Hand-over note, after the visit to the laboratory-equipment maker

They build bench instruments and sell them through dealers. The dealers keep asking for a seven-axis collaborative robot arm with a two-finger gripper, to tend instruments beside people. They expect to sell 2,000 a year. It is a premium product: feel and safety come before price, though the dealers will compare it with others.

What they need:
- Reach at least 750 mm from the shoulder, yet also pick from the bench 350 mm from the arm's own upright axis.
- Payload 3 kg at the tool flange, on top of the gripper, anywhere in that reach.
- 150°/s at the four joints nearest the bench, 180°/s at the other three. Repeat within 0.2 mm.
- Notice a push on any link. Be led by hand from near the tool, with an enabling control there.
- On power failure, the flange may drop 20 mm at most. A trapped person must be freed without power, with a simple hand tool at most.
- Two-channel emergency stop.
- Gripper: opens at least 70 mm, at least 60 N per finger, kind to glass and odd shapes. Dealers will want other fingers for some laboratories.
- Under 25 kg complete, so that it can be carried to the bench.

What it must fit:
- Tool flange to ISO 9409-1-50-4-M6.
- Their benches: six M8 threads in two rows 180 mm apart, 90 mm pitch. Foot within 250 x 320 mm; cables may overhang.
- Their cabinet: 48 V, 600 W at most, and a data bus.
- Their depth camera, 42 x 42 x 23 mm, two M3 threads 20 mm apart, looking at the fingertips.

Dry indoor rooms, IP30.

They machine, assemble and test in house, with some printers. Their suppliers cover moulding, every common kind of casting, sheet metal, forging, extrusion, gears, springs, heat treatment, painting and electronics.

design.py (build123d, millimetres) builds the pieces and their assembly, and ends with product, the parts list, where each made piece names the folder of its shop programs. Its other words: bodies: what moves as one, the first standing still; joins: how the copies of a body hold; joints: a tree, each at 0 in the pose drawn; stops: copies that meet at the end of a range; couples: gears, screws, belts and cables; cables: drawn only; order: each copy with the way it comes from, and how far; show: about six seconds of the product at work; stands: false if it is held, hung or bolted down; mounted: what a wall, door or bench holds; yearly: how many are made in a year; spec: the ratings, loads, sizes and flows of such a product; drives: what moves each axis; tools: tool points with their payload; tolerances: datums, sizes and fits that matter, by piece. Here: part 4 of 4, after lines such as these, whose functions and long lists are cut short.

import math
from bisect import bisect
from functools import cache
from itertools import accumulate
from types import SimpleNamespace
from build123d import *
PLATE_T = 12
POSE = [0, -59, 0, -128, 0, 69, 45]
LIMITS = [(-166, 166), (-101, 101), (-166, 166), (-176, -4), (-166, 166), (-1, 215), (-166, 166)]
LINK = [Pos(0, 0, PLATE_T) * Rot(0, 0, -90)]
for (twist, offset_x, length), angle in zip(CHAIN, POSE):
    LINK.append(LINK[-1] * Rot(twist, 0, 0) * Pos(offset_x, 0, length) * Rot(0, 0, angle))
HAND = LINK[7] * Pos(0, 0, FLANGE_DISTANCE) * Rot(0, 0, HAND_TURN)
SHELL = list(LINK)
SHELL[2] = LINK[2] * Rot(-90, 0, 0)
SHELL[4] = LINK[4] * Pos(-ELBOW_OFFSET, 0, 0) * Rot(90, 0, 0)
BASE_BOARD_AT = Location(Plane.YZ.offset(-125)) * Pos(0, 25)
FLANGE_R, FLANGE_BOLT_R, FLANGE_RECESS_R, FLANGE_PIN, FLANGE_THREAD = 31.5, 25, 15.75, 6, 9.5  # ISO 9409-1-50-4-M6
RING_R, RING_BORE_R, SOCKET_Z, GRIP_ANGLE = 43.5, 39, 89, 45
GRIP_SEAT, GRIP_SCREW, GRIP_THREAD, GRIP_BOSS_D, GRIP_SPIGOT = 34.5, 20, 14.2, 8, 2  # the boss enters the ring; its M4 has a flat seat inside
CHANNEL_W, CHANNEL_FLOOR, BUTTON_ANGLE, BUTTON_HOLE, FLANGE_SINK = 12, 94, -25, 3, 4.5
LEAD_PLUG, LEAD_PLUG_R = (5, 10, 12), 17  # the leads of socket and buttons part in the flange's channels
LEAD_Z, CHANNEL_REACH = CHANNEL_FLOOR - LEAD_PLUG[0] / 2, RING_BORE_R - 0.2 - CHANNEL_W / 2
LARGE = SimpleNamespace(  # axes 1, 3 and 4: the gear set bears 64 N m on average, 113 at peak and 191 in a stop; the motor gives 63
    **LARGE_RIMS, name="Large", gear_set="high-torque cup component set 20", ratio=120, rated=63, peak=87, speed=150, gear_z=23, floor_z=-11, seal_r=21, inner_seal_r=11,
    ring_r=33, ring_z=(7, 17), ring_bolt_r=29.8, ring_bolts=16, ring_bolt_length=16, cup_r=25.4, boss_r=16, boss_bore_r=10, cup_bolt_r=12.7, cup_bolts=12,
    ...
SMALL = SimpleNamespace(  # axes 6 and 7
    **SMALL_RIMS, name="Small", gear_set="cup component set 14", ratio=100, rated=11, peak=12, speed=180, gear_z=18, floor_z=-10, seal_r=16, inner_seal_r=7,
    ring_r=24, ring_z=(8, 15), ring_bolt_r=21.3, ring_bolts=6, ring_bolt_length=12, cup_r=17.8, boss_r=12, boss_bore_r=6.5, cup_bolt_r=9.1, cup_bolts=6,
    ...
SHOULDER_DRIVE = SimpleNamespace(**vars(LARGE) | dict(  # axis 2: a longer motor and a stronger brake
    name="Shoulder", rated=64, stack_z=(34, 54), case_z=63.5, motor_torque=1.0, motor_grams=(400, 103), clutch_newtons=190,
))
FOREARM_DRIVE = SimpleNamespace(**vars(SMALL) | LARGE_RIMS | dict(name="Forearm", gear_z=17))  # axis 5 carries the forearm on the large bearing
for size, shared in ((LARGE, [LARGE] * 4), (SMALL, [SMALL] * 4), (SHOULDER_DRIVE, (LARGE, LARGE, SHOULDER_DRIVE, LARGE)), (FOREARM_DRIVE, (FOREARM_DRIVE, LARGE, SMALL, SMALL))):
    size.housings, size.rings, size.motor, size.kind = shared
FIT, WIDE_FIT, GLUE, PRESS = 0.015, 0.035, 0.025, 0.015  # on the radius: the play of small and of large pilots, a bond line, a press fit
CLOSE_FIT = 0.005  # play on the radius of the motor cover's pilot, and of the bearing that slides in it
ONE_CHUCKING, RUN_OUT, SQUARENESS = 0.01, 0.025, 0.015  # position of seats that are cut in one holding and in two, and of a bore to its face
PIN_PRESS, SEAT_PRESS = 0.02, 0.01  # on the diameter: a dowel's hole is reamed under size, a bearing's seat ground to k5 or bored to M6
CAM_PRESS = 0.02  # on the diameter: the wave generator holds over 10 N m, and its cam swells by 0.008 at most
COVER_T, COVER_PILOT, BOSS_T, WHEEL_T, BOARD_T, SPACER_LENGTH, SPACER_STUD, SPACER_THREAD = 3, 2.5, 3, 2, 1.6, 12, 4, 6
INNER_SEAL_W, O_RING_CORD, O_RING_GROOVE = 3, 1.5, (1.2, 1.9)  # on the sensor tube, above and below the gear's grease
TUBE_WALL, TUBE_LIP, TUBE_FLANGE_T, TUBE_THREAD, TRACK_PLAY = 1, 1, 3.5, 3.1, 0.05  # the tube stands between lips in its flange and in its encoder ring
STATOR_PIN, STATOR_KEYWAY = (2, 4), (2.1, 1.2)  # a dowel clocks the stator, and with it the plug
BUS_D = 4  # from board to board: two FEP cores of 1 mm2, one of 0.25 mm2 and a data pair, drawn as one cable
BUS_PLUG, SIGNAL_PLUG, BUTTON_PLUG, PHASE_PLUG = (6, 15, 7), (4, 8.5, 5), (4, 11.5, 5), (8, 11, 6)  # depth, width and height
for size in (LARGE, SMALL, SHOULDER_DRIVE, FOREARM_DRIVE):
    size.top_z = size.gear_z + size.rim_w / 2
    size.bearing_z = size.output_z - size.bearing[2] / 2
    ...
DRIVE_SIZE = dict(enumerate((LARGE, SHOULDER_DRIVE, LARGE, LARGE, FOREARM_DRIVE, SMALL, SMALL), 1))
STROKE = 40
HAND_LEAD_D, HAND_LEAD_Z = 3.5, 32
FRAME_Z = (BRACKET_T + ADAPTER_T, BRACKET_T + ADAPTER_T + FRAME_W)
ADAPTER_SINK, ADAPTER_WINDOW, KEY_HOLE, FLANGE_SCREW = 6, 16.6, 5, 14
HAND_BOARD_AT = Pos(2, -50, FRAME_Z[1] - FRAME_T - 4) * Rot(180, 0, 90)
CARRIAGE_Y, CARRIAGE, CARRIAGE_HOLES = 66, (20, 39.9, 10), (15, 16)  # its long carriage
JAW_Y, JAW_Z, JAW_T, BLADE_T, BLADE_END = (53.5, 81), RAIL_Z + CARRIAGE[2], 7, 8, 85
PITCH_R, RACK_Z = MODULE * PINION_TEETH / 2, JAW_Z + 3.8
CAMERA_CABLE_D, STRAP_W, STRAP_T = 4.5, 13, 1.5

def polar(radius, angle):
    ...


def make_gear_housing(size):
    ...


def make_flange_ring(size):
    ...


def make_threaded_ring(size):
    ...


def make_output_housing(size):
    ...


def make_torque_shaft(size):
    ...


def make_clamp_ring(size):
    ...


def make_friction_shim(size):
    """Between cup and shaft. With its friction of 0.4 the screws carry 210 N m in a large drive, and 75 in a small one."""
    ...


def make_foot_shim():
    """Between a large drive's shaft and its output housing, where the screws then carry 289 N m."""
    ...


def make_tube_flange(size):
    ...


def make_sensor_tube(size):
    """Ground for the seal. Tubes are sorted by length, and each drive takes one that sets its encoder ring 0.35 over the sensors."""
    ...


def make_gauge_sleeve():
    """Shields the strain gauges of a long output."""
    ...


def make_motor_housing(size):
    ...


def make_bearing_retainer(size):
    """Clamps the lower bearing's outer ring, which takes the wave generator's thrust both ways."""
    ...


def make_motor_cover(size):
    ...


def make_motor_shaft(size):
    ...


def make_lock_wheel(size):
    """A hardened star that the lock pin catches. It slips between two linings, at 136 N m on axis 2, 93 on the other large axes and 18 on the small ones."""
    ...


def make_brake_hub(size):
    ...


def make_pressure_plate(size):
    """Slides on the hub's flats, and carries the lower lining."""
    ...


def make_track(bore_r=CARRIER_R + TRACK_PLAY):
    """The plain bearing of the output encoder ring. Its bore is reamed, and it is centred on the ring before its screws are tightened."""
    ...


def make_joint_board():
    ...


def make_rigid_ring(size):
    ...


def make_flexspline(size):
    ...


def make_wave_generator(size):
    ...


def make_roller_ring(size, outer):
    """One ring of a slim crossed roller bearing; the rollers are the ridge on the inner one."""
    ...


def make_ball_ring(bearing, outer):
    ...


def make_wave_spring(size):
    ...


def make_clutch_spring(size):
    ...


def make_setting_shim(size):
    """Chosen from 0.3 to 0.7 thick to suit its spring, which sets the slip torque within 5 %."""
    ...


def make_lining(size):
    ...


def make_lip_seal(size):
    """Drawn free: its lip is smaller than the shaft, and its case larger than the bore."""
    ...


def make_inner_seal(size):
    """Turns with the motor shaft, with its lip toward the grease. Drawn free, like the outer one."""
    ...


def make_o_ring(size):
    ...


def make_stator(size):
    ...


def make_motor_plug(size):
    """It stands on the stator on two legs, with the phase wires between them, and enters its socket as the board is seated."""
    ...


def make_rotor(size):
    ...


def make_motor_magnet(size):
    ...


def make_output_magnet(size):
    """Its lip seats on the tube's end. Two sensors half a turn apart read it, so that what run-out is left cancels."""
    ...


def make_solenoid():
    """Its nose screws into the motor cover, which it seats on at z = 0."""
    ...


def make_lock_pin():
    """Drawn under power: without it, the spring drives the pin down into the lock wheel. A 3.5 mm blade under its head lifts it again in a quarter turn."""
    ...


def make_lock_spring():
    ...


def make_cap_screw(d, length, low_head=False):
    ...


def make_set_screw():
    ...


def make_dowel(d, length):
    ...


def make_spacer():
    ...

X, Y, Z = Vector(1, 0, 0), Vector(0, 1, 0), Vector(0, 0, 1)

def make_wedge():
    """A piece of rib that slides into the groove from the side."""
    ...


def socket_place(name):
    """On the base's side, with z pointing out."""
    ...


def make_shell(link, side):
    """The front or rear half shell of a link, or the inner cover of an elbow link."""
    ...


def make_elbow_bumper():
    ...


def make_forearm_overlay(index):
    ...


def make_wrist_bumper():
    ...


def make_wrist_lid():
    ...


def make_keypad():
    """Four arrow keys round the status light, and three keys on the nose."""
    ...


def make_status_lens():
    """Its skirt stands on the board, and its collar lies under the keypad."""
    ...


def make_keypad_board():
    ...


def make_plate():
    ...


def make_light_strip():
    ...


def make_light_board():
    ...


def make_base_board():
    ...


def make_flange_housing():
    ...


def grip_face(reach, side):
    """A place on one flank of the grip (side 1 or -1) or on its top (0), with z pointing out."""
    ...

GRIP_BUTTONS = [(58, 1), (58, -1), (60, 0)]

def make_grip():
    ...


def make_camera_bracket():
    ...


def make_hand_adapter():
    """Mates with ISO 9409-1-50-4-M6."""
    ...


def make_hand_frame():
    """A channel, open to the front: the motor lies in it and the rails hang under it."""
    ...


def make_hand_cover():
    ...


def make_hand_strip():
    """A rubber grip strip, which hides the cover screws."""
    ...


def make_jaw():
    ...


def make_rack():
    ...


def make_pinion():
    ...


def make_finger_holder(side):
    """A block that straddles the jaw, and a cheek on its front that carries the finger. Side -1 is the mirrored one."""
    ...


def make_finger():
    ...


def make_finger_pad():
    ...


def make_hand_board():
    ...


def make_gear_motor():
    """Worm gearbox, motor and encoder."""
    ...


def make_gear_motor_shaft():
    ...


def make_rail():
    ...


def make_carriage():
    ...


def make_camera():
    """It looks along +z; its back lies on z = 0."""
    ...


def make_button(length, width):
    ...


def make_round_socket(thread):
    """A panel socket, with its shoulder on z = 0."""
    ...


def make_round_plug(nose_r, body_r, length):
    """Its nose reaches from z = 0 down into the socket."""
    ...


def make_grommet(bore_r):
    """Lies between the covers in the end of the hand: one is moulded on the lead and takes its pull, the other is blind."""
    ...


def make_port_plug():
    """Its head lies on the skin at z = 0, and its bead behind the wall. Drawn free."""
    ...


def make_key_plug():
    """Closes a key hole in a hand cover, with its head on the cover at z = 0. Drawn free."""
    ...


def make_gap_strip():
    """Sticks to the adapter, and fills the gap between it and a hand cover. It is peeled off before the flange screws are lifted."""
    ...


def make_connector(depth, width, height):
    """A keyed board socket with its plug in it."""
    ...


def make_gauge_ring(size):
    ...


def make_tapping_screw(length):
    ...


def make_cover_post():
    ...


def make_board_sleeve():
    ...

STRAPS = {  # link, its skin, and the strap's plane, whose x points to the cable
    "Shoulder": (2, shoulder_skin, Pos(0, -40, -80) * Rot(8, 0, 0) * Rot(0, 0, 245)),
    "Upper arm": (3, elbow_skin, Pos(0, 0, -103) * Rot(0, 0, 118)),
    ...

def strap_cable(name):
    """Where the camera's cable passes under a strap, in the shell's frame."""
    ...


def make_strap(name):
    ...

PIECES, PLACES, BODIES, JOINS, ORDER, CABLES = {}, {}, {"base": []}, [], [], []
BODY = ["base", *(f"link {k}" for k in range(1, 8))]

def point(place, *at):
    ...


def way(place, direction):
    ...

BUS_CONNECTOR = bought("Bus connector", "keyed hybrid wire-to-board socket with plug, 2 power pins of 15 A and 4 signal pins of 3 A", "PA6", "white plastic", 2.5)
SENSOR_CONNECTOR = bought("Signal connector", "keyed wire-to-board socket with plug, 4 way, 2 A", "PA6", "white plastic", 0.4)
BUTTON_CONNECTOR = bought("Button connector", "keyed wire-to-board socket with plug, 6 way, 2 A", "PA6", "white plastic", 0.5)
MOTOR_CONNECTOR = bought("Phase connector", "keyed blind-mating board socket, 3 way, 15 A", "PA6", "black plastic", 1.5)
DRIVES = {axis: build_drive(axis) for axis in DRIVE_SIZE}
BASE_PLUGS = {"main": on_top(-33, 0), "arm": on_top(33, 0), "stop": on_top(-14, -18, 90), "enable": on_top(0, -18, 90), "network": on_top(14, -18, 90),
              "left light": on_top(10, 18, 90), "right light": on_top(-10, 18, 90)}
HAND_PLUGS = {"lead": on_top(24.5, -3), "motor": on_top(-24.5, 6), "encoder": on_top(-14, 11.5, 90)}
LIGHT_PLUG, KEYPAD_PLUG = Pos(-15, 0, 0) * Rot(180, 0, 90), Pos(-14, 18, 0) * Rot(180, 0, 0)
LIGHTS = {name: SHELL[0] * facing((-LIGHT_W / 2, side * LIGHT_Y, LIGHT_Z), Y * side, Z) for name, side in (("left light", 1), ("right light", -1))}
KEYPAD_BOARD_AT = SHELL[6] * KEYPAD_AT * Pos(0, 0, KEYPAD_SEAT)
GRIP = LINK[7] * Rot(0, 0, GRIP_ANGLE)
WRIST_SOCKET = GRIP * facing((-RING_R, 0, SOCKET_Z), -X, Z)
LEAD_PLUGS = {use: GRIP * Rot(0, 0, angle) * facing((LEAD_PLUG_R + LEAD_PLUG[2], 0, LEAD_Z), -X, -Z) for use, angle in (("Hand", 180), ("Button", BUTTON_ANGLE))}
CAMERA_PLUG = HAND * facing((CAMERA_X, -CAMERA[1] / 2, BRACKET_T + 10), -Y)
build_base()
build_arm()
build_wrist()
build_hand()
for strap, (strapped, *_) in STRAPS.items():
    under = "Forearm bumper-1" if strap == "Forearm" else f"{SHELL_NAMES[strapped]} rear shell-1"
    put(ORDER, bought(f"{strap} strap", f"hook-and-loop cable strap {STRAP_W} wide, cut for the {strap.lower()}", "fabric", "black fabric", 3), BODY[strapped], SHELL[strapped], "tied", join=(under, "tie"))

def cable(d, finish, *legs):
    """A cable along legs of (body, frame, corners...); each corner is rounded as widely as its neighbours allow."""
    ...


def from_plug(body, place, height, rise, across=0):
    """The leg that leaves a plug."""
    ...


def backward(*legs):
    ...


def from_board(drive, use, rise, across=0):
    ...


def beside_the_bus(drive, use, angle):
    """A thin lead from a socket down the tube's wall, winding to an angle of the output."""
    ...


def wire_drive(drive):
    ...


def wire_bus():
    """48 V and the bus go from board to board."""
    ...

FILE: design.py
def wire_base():
    board = SHELL[0] * BASE_BOARD_AT
    for use, d, reach in (("main", BUS_D, 26), ("stop", 2.5, 40), ("enable", 2.5, 55), ("network", 2.5, 32)):
        height = (BUS_PLUG if use == "main" else SIGNAL_PLUG)[2]
        cable(d, "grey rubber", from_plug(BODY[0], SHELL[0] * socket_place(use), -7, -reach), *backward(from_plug(BODY[0], board * BASE_PLUGS[use], height, 22)))
    for use, place in LIGHTS.items():
        for across, colour in ((-1, "red"), (1, "black")):
            cable(0.9, colour + " plastic", from_plug(BODY[0], place * Pos(0, 0, -BOARD_T) * LIGHT_PLUG, SIGNAL_PLUG[2], 45, across), *backward(from_plug(BODY[0], board * BASE_PLUGS[use], SIGNAL_PLUG[2], 30, across)))
    # To the controller's cabinet and to the stop button; they end where they drop past the plate.
    cable(10, "black rubber", from_plug(BODY[0], SHELL[0] * socket_place("main"), 55, 26), (BODY[0], SHELL[0], (-66, -166, 5 - PLATE_T)))
    cable(6, "black rubber", from_plug(BODY[0], SHELL[0] * socket_place("stop"), 51, 17), (BODY[0], SHELL[0], (-50, -140, 3 - PLATE_T)))


def wire_wrist():
    last = DRIVES[7]
    cable(2, "grey rubber", from_board(last, "keypad", 14), *backward(from_plug(BODY[6], KEYPAD_BOARD_AT * KEYPAD_PLUG, SIGNAL_PLUG[2], 14)))
    *enabling, mode = (GRIP * grip_face(*button) for button in GRIP_BUTTONS)
    plug, channel = LEAD_PLUGS["Button"], GRIP * Rot(0, 0, BUTTON_ANGLE)
    angle = 110  # where the lead leaves the tube, opposite that of the gauges
    out = BODY[7], GRIP * Pos(*polar(3, angle)), (0, 0, LEAD_Z - 7), (0, 0, LEAD_Z)
    cable(1.8, "grey rubber", *beside_the_bus(last, "buttons", -GRIP_ANGLE - angle), out, (BODY[7], plug, (0, 0, LEAD_PLUG[2])))
    cable(1.8, "grey rubber", (BODY[7], plug, (0, 0, 0)), (BODY[7], channel, (RING_R, 0, LEAD_Z), (RING_R + 7, 0, LEAD_Z)), (BODY[7], mode, (0, 0, -10), (0, 0, 0)))
    for button, side in zip(enabling, (1, -1)):
        cable(1, "grey rubber", (BODY[7], button, (0, 0, 0), (0, 0, -12)), (BODY[7], mode, (0, -1.4 * side, -9), (0, -1.4 * side, 0)))


def wire_hand():
    hand, board, height = BODY[7], HAND * HAND_BOARD_AT, SIGNAL_PLUG[2]
    cable(HAND_LEAD_D, "black rubber", from_plug(hand, WRIST_SOCKET, 39, 22), (hand, HAND, (0, -113, HAND_LEAD_Z), (0, -98, HAND_LEAD_Z), (0, -92, HAND_LEAD_Z), (0, -86, HAND_LEAD_Z)), (hand, board * HAND_PLUGS["lead"], (1.8, 1.5, 4)))
    for across, colour in ((-1, "red"), (1, "black")):
        cable(1.2, colour + " plastic", from_plug(hand, board * HAND_PLUGS["motor"], height, 14, across), (hand, HAND, (-across, 32, 19.5), (-across, 32, 24.5)))
    cable(1.5, "grey rubber", from_plug(hand, board * HAND_PLUGS["encoder"], height, 6), (hand, HAND, (15.5, -32, 27.5), (15.5, 72, 34), (8, 72, 34)))


def wire_camera():
    """The camera's lead is strapped to the outside of the arm, with a loop at each joint."""

    def under(name, before, after):
        link, (low, high) = STRAPS[name][0], strap_cable(name)
        middle, along = (low + high) / 2, (high - low).normalized()
        return BODY[link], SHELL[link], middle + along * before, middle, middle + along * after

    cable(
        CAMERA_CABLE_D, "black rubber", from_plug(BODY[7], CAMERA_PLUG, 24, 22), (BODY[7], HAND, (36, -114, 66), (-54, -114, 58)),
        (BODY[5], SHELL[5], (70, 90, 22), (-22, 80, 76)), under("Wrist", 26, -20), (BODY[5], SHELL[5], (-66, 26, 6)), under("Forearm", 18, -18), (BODY[5], SHELL[5], (-48, 56, -170), (-50, 62, -240)),
        under("Elbow", -24, 20), (BODY[4], SHELL[4], (-30, -60, -30), (40, -30, 60)), (BODY[3], SHELL[3], (24, 16, 56), (-28, 54, -20)),
        under("Upper arm", 24, -24), (BODY[2], SHELL[2], (-10, -76, -150)), under("Shoulder", -24, 22),
        (BODY[2], SHELL[2], (-62, -80, -46), (-87, -30, -6)), (BODY[1], SHELL[1], (-80, 0, -120)), (BODY[0], SHELL[0], (-72, -72, 92), (-68, -122, 3 - PLATE_T)),
    )


for cartridge in DRIVES.values():
    wire_drive(cartridge)
wire_bus()
wire_base()
wire_wrist()
wire_hand()
wire_camera()

AXES = [f"axis {axis}" for axis in DRIVES]
# The ranges are the controller's limits; end stops beyond them are left out
JOINTS = [
    {"name": name, "type": "hinge", "on": BODY[k], "moves": BODY[k + 1], "at": point(DRIVES[k + 1].fixed, 0, 0, DRIVE_SIZE[k + 1].output_z),
     "axis": way(LINK[k + 1], Z), "range": [limit - POSE[k] for limit in LIMITS[k]]}
    for k, name in enumerate(AXES)
]
JOINTS += [
    {"name": f"motor {axis}", "type": "hinge", "on": drive.case, "moves": f"rotor {axis}", "at": point(drive.fixed, 0, 0, drive.size.stack_z[0]), "axis": way(LINK[axis], Z)}
    for axis, drive in DRIVES.items()
]
JOINTS += [
    {"name": "grip", "type": "slide", "on": BODY[7], "moves": "right jaw", "at": point(HAND, 0, CARRIAGE_Y, JAW_Z - 5), "axis": way(HAND, -Y), "range": [0, STROKE]},
    {"name": "pinion", "type": "hinge", "on": BODY[7], "moves": "pinion", "at": point(HAND, 0, 0, FRAME_Z[1] - 10), "axis": way(HAND, -Z)},
    {"name": "second jaw", "type": "slide", "on": BODY[7], "moves": "left jaw", "at": point(HAND, 0, -CARRIAGE_Y, JAW_Z - 5), "axis": way(HAND, Y), "range": [0, STROKE]},
]
# A motor that rides in the link it moves turns with its joint; the others turn against it.
COUPLES = [
    {"follows": f"motor {axis}", "drive": f"axis {axis}", "ratio": drive.size.ratio * (1 if drive.case == BODY[axis] else -1), "between": [drive.plug, drive.cup], "unit": True}
    for axis, drive in DRIVES.items()
]
COUPLES += [
    {"follows": "pinion", "drive": "grip", "ratio": math.degrees(1 / PITCH_R), "between": ["Pinion-1", "Rack-1"]},
    {"follows": "second jaw", "drive": "pinion", "ratio": math.radians(PITCH_R), "between": ["Rack-2", "Pinion-1"]},
]


def move_to(angles, grip, seconds):
    return {"move": {**{name: angle - drawn for name, angle, drawn in zip(AXES, angles, POSE)}, "grip": grip}, "seconds": seconds}


def coaxial(face, *seats):
    """A turned piece's seats, each as radius, height, grade and position. A face and the first seat are the datums."""
    features = [{"at": [r, 0, z], "size": grade, "position": position, "ra": 0.8} for r, z, grade, position in seats]
    return {"general": "ISO 2768-fH", "datums": [[face[0], 0, face[1]], features[0]["at"]], "features": features}


# The wave generator has no coupling. Circular spline and motor go into one K6 bore, with the gear housing warmed by 30 K;
# with these bands it lies within 0.018 of the spline's centre, by the root sum square of all fits between them.
K6 = [-0.015, 0.004]
TOLERANCES = {}
for size in (LARGE, SMALL, FOREARM_DRIVE):
    TOLERANCES[size.name + " gear housing"] = coaxial(
        (size.ring_r + 2, size.top_z), (size.ring_r, size.ring_z[1], K6, SQUARENESS), (size.bearing[0] / 2, size.output_z, "h6", RUN_OUT))
    TOLERANCES[size.name + " output housing"] = coaxial(
        (size.bearing[1] / 2 - 1, size.bearing_z), (size.bearing[1] / 2 + size.race_play, size.output_z, "H6", SQUARENESS),
        (size.foot_r, size.foot_z + 2, "H7", RUN_OUT), (size.tube_bolt_r + 2.4, size.foot_z - 2, "H7", RUN_OUT))
for size in (LARGE, SMALL, SHOULDER_DRIVE):
    TOLERANCES[size.name + " motor housing"] = coaxial(
        (size.ring_r + 2, size.top_z), (size.ring_r, size.top_z - 2, "js6", ONE_CHUCKING),
        ((size.lower_bearing[1] - SEAT_PRESS) / 2, size.lower_z + 2, "JS6", ONE_CHUCKING), (size.stator_r + GLUE, size.case_z - 2, "H6", RUN_OUT))
    TOLERANCES[size.name + " motor shaft"] = coaxial(
        (size.lower_bearing[0] / 2 + 1, size.lower_z + size.lower_bearing[2]), ((size.lower_bearing[0] + SEAT_PRESS) / 2, size.lower_z + 2, "js5", ONE_CHUCKING),
        ((size.upper_bearing[0] + SEAT_PRESS) / 2, size.upper_z + 2, "js5", ONE_CHUCKING), (size.hub_r + CAM_PRESS / 2, size.ring_z[1], "js5", ONE_CHUCKING),
        (size.brake_seat_r + PRESS, size.wheel_z, "js6", RUN_OUT), (size.rotor_seat_r - GLUE, size.stack_z[1], "h7", RUN_OUT),
        (size.magnet_seat_r - FIT, size.magnet_z + 1, "h7", RUN_OUT), (size.inner_seal_r, size.nose_z + 2, "H8", RUN_OUT))
    TOLERANCES[size.name + " sensor tube"] = coaxial((size.tube_r - 0.7, size.tube_z[0] + TUBE_LIP), (size.tube_r, 0, "js6", RUN_OUT))
for size in (LARGE, SMALL):
    TOLERANCES[size.name + " motor cover"] = coaxial(
        (size.stator_r + 0.5, size.case_z), (size.stator_r + GLUE - CLOSE_FIT, size.case_z - 1, "h6", ONE_CHUCKING),
        (size.upper_bearing[1] / 2 + CLOSE_FIT, size.upper_z + 2, "H6", ONE_CHUCKING))
    TOLERANCES[size.name + " brake hub"] = coaxial(
        (size.brake_seat_r + 0.6, size.rotor_z[1]), (size.brake_seat_r, size.wheel_z, "JS7", RUN_OUT), (size.wheel_seat_r - WIDE_FIT, size.wheel_z + 1, "h8", RUN_OUT))
    TOLERANCES[size.name + " torque sensor shaft"] = coaxial(
        (size.foot_r - 1, size.foot_z), (size.foot_r - FIT, size.foot_z + 2, "h7", RUN_OUT), (size.boss_bore_r - FIT, size.floor_z + 1, "h7", RUN_OUT),
        (size.tube_r + O_RING_GROOVE[0], size.foot_z + 1, "H9", RUN_OUT))
    TOLERANCES[size.name + " tube flange"] = coaxial(
        (size.tube_bolt_r, size.foot_z), (size.tube_r - PRESS, size.foot_z - 2, "JS7", ONE_CHUCKING), (size.tube_bolt_r + 2.4 - FIT, size.foot_z - 2, "h7", RUN_OUT))


def copies(name, piece):
    return [place * piece for place in PLACES[name]]


if __name__ == "__main__":
    assembly = Compound(children=[
        *copies("Plate", make_plate()),  # Plate
        *copies("Base rear shell", make_shell(0, "rear")),  # Base rear shell
        *copies("Base front shell", make_shell(0, "front")),  # Base front shell
        *copies("Shoulder rear shell", make_shell(1, "rear")),  # Shoulder rear shell
        *copies("Shoulder front shell", make_shell(1, "front")),  # Shoulder front shell
        *copies("Upper arm rear shell", make_shell(2, "rear")),  # Upper arm rear shell
        *copies("Upper arm front shell", make_shell(2, "front")),  # Upper arm front shell
        *copies("Lower elbow rear shell", make_shell(3, "rear")),  # Lower elbow rear shell
        *copies("Lower elbow front shell", make_shell(3, "front")),  # Lower elbow front shell
        *copies("Upper elbow rear shell", make_shell(4, "rear")),  # Upper elbow rear shell
        *copies("Upper elbow front shell", make_shell(4, "front")),  # Upper elbow front shell
        *copies("Forearm rear shell", make_shell(5, "rear")),  # Forearm rear shell
        *copies("Forearm front shell", make_shell(5, "front")),  # Forearm front shell
        *copies("Wrist rear shell", make_shell(6, "rear")),  # Wrist rear shell
        *copies("Wrist front shell", make_shell(6, "front")),  # Wrist front shell
        *copies("Inner elbow cover", make_shell(3, "cover")),  # Inner elbow cover
        *copies("Forearm bumper", make_forearm_overlay(0)),  # Forearm bumper
        *copies("Forearm cover", make_forearm_overlay(1)),  # Forearm cover
        *copies("Tool flange", make_flange_housing()),  # Tool flange
        *copies("Guiding grip", make_grip()),  # Guiding grip
        *copies("Sliding track", make_track()),  # Sliding track
        *copies("Right finger holder", make_finger_holder(1)),  # Right finger holder
        *copies("Left finger holder", make_finger_holder(-1)),  # Left finger holder
        *copies("Elbow bumper", make_elbow_bumper()),  # Elbow bumper
        *copies("Wrist bumper", make_wrist_bumper()),  # Wrist bumper
        *copies("Wrist lid", make_wrist_lid()),  # Wrist lid
        *copies("Keypad", make_keypad()),  # Keypad
        *copies("Status lens", make_status_lens()),  # Status lens
        *copies("Keypad board", make_keypad_board()),  # Keypad board
        *copies("Light strip", make_light_strip()),  # Light strip
        *copies("Light board", make_light_board()),  # Light board
        *copies("Base board", make_base_board()),  # Base board
        *copies("Joint board", make_joint_board()),  # Joint board
        *copies("Gauge sleeve", make_gauge_sleeve()),  # Gauge sleeve
        *copies("Camera bracket", make_camera_bracket()),  # Camera bracket
        *copies("Hand adapter", make_hand_adapter()),  # Hand adapter
        *copies("Hand frame", make_hand_frame()),  # Hand frame
        *copies("Hand cover", make_hand_cover()),  # Hand cover
        *copies("Hand strip", make_hand_strip()),  # Hand strip
        *copies("Hand board", make_hand_board()),  # Hand board
        *copies("Jaw", make_jaw()),  # Jaw
        *copies("Rack", make_rack()),  # Rack
        *copies("Pinion", make_pinion()),  # Pinion
        *copies("Finger", make_finger()),  # Finger
        *copies("Finger pad", make_finger_pad()),  # Finger pad
        *copies("Cover post", make_cover_post()),  # Cover post
        *copies("Board sleeve", make_board_sleeve()),  # Board sleeve
        *copies("Elbow wedge", make_wedge()),  # Elbow wedge
        *copies("Large gear housing", make_gear_housing(LARGE)),  # Large gear housing
        *copies("Large flange ring", make_flange_ring(LARGE)),  # Large flange ring
        *copies("Large threaded ring", make_threaded_ring(LARGE)),  # Large threaded ring
        *copies("Large output housing", make_output_housing(LARGE)),  # Large output housing
        *copies("Large tube flange", make_tube_flange(LARGE)),  # Large tube flange
        *copies("Large sensor tube", make_sensor_tube(LARGE)),  # Large sensor tube
        *copies("Large motor housing", make_motor_housing(LARGE)),  # Large motor housing
        *copies("Large motor cover", make_motor_cover(LARGE)),  # Large motor cover
        *copies("Large motor shaft", make_motor_shaft(LARGE)),  # Large motor shaft
        *copies("Large lip seal", make_lip_seal(LARGE)),  # Large lip seal
        *copies("Large flexspline", make_flexspline(LARGE)),  # Large flexspline
        *copies("Large wave generator", make_wave_generator(LARGE)),  # Large wave generator
        *copies("Large stator", make_stator(LARGE)),  # Large stator
        *copies("Large rotor", make_rotor(LARGE)),  # Large rotor
        *copies("Large torque sensor shaft", make_torque_shaft(LARGE)),  # Large torque sensor shaft
        *copies("Large cup clamp ring", make_clamp_ring(LARGE)),  # Large cup clamp ring
        *copies("Large brake wheel", make_lock_wheel(LARGE)),  # Large brake wheel
        *copies("Large circular spline", make_rigid_ring(LARGE)),  # Large circular spline
        *copies("Large strain gauges", make_gauge_ring(LARGE)),  # Large strain gauges
        *copies("Large wave washer", make_wave_spring(LARGE)),  # Large wave washer
        *copies("Large motor encoder ring", make_motor_magnet(LARGE)),  # Large motor encoder ring
        *copies("Large output encoder ring", make_output_magnet(LARGE)),  # Large output encoder ring
        *copies("Large main bearing inner ring", make_roller_ring(LARGE, False)),  # Large main bearing inner ring
        *copies("Large lower bearing inner ring", make_ball_ring(LARGE.lower_bearing, False)),  # Large lower bearing inner ring
        *copies("Large upper bearing inner ring", make_ball_ring(LARGE.upper_bearing, False)),  # Large upper bearing inner ring
        *copies("Large main bearing outer ring", make_roller_ring(LARGE, True)),  # Large main bearing outer ring
        *copies("Large lower bearing outer ring", make_ball_ring(LARGE.lower_bearing, True)),  # Large lower bearing outer ring
        *copies("Large upper bearing outer ring", make_ball_ring(LARGE.upper_bearing, True)),  # Large upper bearing outer ring
        *copies("Small gear housing", make_gear_housing(SMALL)),  # Small gear housing
        *copies("Small flange ring", make_flange_ring(SMALL)),  # Small flange ring
        *copies("Small threaded ring", make_threaded_ring(SMALL)),  # Small threaded ring
        *copies("Small output housing", make_output_housing(SMALL)),  # Small output housing
        *copies("Small tube flange", make_tube_flange(SMALL)),  # Small tube flange
        *copies("Small sensor tube", make_sensor_tube(SMALL)),  # Small sensor tube
        *copies("Small motor housing", make_motor_housing(SMALL)),  # Small motor housing
        *copies("Small motor cover", make_motor_cover(SMALL)),  # Small motor cover
        *copies("Small motor shaft", make_motor_shaft(SMALL)),  # Small motor shaft
        *copies("Small lip seal", make_lip_seal(SMALL)),  # Small lip seal
        *copies("Small flexspline", make_flexspline(SMALL)),  # Small flexspline
        *copies("Small wave generator", make_wave_generator(SMALL)),  # Small wave generator
        *copies("Small stator", make_stator(SMALL)),  # Small stator
        *copies("Small rotor", make_rotor(SMALL)),  # Small rotor
        *copies("Small torque sensor shaft", make_torque_shaft(SMALL)),  # Small torque sensor shaft
        *copies("Small cup clamp ring", make_clamp_ring(SMALL)),  # Small cup clamp ring
        *copies("Small brake wheel", make_lock_wheel(SMALL)),  # Small brake wheel
        *copies("Small circular spline", make_rigid_ring(SMALL)),  # Small circular spline
        *copies("Small strain gauges", make_gauge_ring(SMALL)),  # Small strain gauges
        *copies("Small wave washer", make_wave_spring(SMALL)),  # Small wave washer
        *copies("Small motor encoder ring", make_motor_magnet(SMALL)),  # Small motor encoder ring
        *copies("Small output encoder ring", make_output_magnet(SMALL)),  # Small output encoder ring
        *copies("Small main bearing inner ring", make_roller_ring(SMALL, False)),  # Small main bearing inner ring
        *copies("Small lower bearing inner ring", make_ball_ring(SMALL.lower_bearing, False)),  # Small lower bearing inner ring
        *copies("Small upper bearing inner ring", make_ball_ring(SMALL.upper_bearing, False)),  # Small upper bearing inner ring
        *copies("Small main bearing outer ring", make_roller_ring(SMALL, True)),  # Small main bearing outer ring
        *copies("Small lower bearing outer ring", make_ball_ring(SMALL.lower_bearing, True)),  # Small lower bearing outer ring
        *copies("Small upper bearing outer ring", make_ball_ring(SMALL.upper_bearing, True)),  # Small upper bearing outer ring
        *copies("Large brake hub", make_brake_hub(LARGE)),  # Large brake hub
        *copies("Large brake lining", make_lining(LARGE)),  # Large brake lining
        *copies("Large clutch spring", make_clutch_spring(LARGE)),  # Large clutch spring
        *copies("Large friction shim", make_friction_shim(LARGE)),  # Large friction shim
        *copies("Large motor plug", make_motor_plug(LARGE)),  # Large motor plug
        *copies("Large pressure plate", make_pressure_plate(LARGE)),  # Large pressure plate
        *copies("Large setting shim", make_setting_shim(LARGE)),  # Large setting shim
        *copies("Large bearing retainer", make_bearing_retainer(LARGE)),  # Large bearing retainer
        *copies("Large inner seal", make_inner_seal(LARGE)),  # Large inner seal
        *copies("Large tube O-ring", make_o_ring(LARGE)),  # Large tube O-ring
        *copies("Foot friction shim", make_foot_shim()),  # Foot friction shim
        *copies("Small brake hub", make_brake_hub(SMALL)),  # Small brake hub
        *copies("Small brake lining", make_lining(SMALL)),  # Small brake lining
        *copies("Small clutch spring", make_clutch_spring(SMALL)),  # Small clutch spring
        *copies("Small friction shim", make_friction_shim(SMALL)),  # Small friction shim
        *copies("Small motor plug", make_motor_plug(SMALL)),  # Small motor plug
        *copies("Small pressure plate", make_pressure_plate(SMALL)),  # Small pressure plate
        *copies("Small setting shim", make_setting_shim(SMALL)),  # Small setting shim
        *copies("Small bearing retainer", make_bearing_retainer(SMALL)),  # Small bearing retainer
        *copies("Small inner seal", make_inner_seal(SMALL)),  # Small inner seal
        *copies("Small tube O-ring", make_o_ring(SMALL)),  # Small tube O-ring
        *copies("Shoulder clutch spring", make_clutch_spring(SHOULDER_DRIVE)),  # Shoulder clutch spring
        *copies("Shoulder motor housing", make_motor_housing(SHOULDER_DRIVE)),  # Shoulder motor housing
        *copies("Shoulder motor shaft", make_motor_shaft(SHOULDER_DRIVE)),  # Shoulder motor shaft
        *copies("Shoulder sensor tube", make_sensor_tube(SHOULDER_DRIVE)),  # Shoulder sensor tube
        *copies("Shoulder stator", make_stator(SHOULDER_DRIVE)),  # Shoulder stator
        *copies("Shoulder motor plug", make_motor_plug(SHOULDER_DRIVE)),  # Shoulder motor plug
        *copies("Shoulder rotor", make_rotor(SHOULDER_DRIVE)),  # Shoulder rotor
        *copies("Shoulder circular spline", make_rigid_ring(SHOULDER_DRIVE)),  # Shoulder circular spline
        *copies("Shoulder flexspline", make_flexspline(SHOULDER_DRIVE)),  # Shoulder flexspline
        *copies("Shoulder wave generator", make_wave_generator(SHOULDER_DRIVE)),  # Shoulder wave generator
        *copies("Forearm gear housing", make_gear_housing(FOREARM_DRIVE)),  # Forearm gear housing
        *copies("Forearm output housing", make_output_housing(FOREARM_DRIVE)),  # Forearm output housing
        *copies("Brake solenoid", make_solenoid()),  # Brake solenoid
        *copies("Brake pin", make_lock_pin()),  # Brake pin
        *copies("Brake spring", make_lock_spring()),  # Brake spring
        *copies("Board spacer", make_spacer()),  # Board spacer
        *copies("Set screw with thread lock", make_set_screw()),  # Set screw with thread lock
        *copies("Stator pin", make_dowel(*STATOR_PIN)),  # Stator pin
        *copies("Flange pin", make_dowel(FLANGE_PIN, 16)),  # Flange pin
        *copies("Bus connector", make_connector(*BUS_PLUG)),  # Bus connector
        *copies("Signal connector", make_connector(*SIGNAL_PLUG)),  # Signal connector
        *copies("Button connector", make_connector(*BUTTON_PLUG)),  # Button connector
        *copies("Phase connector", make_connector(*PHASE_PLUG)),  # Phase connector
        *copies("Main socket", make_round_socket(20)),  # Main socket
        *copies("Network socket", make_round_socket(20)),  # Network socket
        *copies("Stop socket", make_round_socket(12)),  # Stop socket
        *copies("Enable socket", make_round_socket(12)),  # Enable socket
        *copies("Wrist socket", make_round_socket(8)),  # Wrist socket
        *copies("Main plug", make_round_plug(8.5, 12, 48)),  # Main plug
        *copies("Stop plug", make_round_plug(4.5, 7, 44)),  # Stop plug
        *copies("Hand plug", make_round_plug(2.5, 5, 32)),  # Hand plug
        *copies("Camera plug", make_round_plug(2.5, 4.5, 24)),  # Camera plug
        *copies("Guiding button", make_button(30, 18)),  # Guiding button
        *copies("Mode button", make_button(14, 12)),  # Mode button
        *copies("Hand gear motor", make_gear_motor()),  # Hand gear motor
        *copies("Hand gear motor shaft", make_gear_motor_shaft()),  # Hand gear motor shaft
        *copies("Guide rail", make_rail()),  # Guide rail
        *copies("Jaw carriage", make_carriage()),  # Jaw carriage
        *copies("Depth camera", make_camera()),  # Depth camera
        *copies("Lead grommet", make_grommet(HAND_LEAD_D / 2)),  # Lead grommet
        *copies("Blind grommet", make_grommet(0)),  # Blind grommet
        *copies("Release port plug", make_port_plug()),  # Release port plug
        *copies("Key hole plug", make_key_plug()),  # Key hole plug
        *copies("Gap strip", make_gap_strip()),  # Gap strip
        *copies("Hand lead connector", make_connector(*LEAD_PLUG)),  # Hand lead connector
        *copies("Button lead connector", make_connector(*LEAD_PLUG)),  # Button lead connector
        *copies("Shoulder strap", make_strap("Shoulder")),  # Shoulder strap
        *copies("Upper arm strap", make_strap("Upper arm")),  # Upper arm strap
        *copies("Elbow strap", make_strap("Elbow")),  # Elbow strap
        *copies("Forearm strap", make_strap("Forearm")),  # Forearm strap
        *copies("Wrist strap", make_strap("Wrist")),  # Wrist strap
        *copies("Board screw", make_tapping_screw(9.5)),  # Board screw
        *copies("Cover screw M3x12", make_cap_screw(3, 12)),  # Cover screw M3x12
        *copies("Cover screw M3x8", make_cap_screw(3, 8)),  # Cover screw M3x8
        *copies("Finger screw", make_tapping_screw(22)),  # Finger screw
        *copies("Holder screw", make_cap_screw(3, 16)),  # Holder screw
        *copies("Jaw stop screw", make_cap_screw(3, 5)),  # Jaw stop screw
        *copies("Screw M2.5x10 with thread lock", make_cap_screw(2.5, 10)),  # Screw M2.5x10 with thread lock
        *copies("Screw M2.5x16 with thread lock", make_cap_screw(2.5, 16)),  # Screw M2.5x16 with thread lock
        *copies("Screw M2.5x8 with thread lock", make_cap_screw(2.5, 8)),  # Screw M2.5x8 with thread lock
        *copies("Screw M2x6 with thread lock", make_cap_screw(2, 6)),  # Screw M2x6 with thread lock
        *copies("Screw M3x10 with thread lock", make_cap_screw(3, 10)),  # Screw M3x10 with thread lock
        *copies("Screw M3x12 with thread lock", make_cap_screw(3, 12)),  # Screw M3x12 with thread lock
        *copies("Screw M3x16 with thread lock", make_cap_screw(3, 16)),  # Screw M3x16 with thread lock
        *copies("Screw M3x20 with thread lock", make_cap_screw(3, 20)),  # Screw M3x20 with thread lock
        *copies("Screw M3x6 with thread lock", make_cap_screw(3, 6)),  # Screw M3x6 with thread lock
        *copies("Screw M3x8 with thread lock", make_cap_screw(3, 8)),  # Screw M3x8 with thread lock
        *copies("Screw M4x10 with thread lock", make_cap_screw(4, 10)),  # Screw M4x10 with thread lock
        *copies("Screw M4x16 with thread lock", make_cap_screw(4, 16)),  # Screw M4x16 with thread lock
        *copies("Screw M4x8 with thread lock", make_cap_screw(4, 8)),  # Screw M4x8 with thread lock
        *copies("Screw M2.5x12 with thread lock", make_cap_screw(2.5, 12)),  # Screw M2.5x12 with thread lock
        *copies("Screw M3x14 with thread lock", make_cap_screw(3, 14)),  # Screw M3x14 with thread lock
        *copies("Screw M4x20 with thread lock", make_cap_screw(4, GRIP_SCREW)),  # Screw M4x20 with thread lock
        *copies("Screw M4x25 with thread lock", make_cap_screw(4, 25)),  # Screw M4x25 with thread lock
        *copies("Screw M4x30 with thread lock", make_cap_screw(4, 30)),  # Screw M4x30 with thread lock
        *copies("Flange screw with thread lock", make_cap_screw(6, FLANGE_SCREW, low_head=True)),  # Flange screw with thread lock
        *copies("Screw M8x16 with thread lock", make_cap_screw(8, 16)),  # Screw M8x16 with thread lock
    ])

product = {
    "name": "Seven-axis collaborative robot arm with two-finger gripper",
    "yearly": 2000,
    "pieces": PIECES,
    "bodies": BODIES,
    "joins": JOINS,
    "joints": JOINTS,
    "couples": COUPLES,
    "stops": [
        {"joint": "grip", "at": 0, "between": ["Jaw carriage-1", "Jaw stop screw-1"]},
        {"joint": "grip", "at": STROKE, "between": ["Finger pad-1", "Finger pad-2"]},
    ],
    # Stretched out, axis 2 holds arm and hand within its rated torque; with the payload on top it works between rated and peak.
    "drives": [
        *({"joint": name, "by": [drive.stator, drive.rotor], "rated": drive.size.rated, "peak": drive.size.peak, "speed": drive.size.speed, "brake": True}
          for name, drive in zip(AXES, DRIVES.values())),
        {"joint": "grip", "by": ["Hand gear motor-1", "Hand gear motor shaft-1"], "rated": 140, "peak": 200, "speed": 50},  # two jaws of 70 N; the controller caps the peak at 100 N each
    ],
    "tools": [{"on": "Tool flange-1", "at": point(HAND, 0, 0, 0), "payload_kg": 3}],
    # Rails: 48 V comes from the controller's cabinet through the main socket and a 15 A fuse. The motor rail (capped at 11.5 A) passes two stop
    #   switches in series. The auxiliary rail (48 V, 1 A, fused at 2 A), for logic, brakes and hand, passes two of its own. Both go from joint
    #   board to joint board. Each board makes 12 V (0.5 A) for gates and lights and 3.3 V (0.2 A) for its logic, a joint board also 5 V (0.2 A).
    # Bus: CAN FD at 1 and 5 Mbit/s, from the cabinet through the base and joint boards to the hand. It is terminated in the cabinet and on the hand board.
    # Axis motors: three half bridges on each joint board, by the plug on the stator. Brakes: a low-side switch with a diode, two wires.
    #   A relay on each joint board, held open by the auxiliary rail, shorts the motor's windings without power.
    # Motor and output encoders: one nonius sensor under the joint board and two on it, on 5 V. Torque gauges: its bridge amplifier, by the orange lead.
    # Stop button: M12 socket to the base board. Each of its two contacts is read by the processor, which has the motors brake, and opens its own
    #   switch in both rails 0.9 s later by a timer; then the brake pins drop. If they drop in motion, the brake wheels slip between their linings.
    # Enabling device: M12 socket to the base board. Enabling button on the grip: to the board of axis 7. Each has two channels with test pulses.
    # Keypad and guiding buttons: the same board. Hand motor and its encoder: the hand board. Camera: 5 V by its own USB lead. No fan.
    "cables": CABLES,
    "order": ORDER,
    "show": [
        move_to([-30, 11, -20, -140, 8, 151, 0], 0, 1.5),
        move_to([-30, 11, -20, -140, 8, 151, 0], 24, 0.6),
        move_to([0, -15, 0, -100, 45, 105, 45], 24, 1.1),
        move_to([25, 48, 25, -81, -22, 124, 140], 24, 1.3),
        move_to([25, 48, 25, -81, -22, 124, 140], 0, 0.6),
        move_to(POSE, 0, 1.4),
    ],
    "tolerances": TOLERANCES,
    "stands": False,
    "mounted": ["Plate-1"],
    "spec": {"grams": 18000 + 730 + 250 + 1800, "volts": 48, "watts": 600, "ip": 30, "mates": [["Tool flange-1", "PCD 50"]]},
}
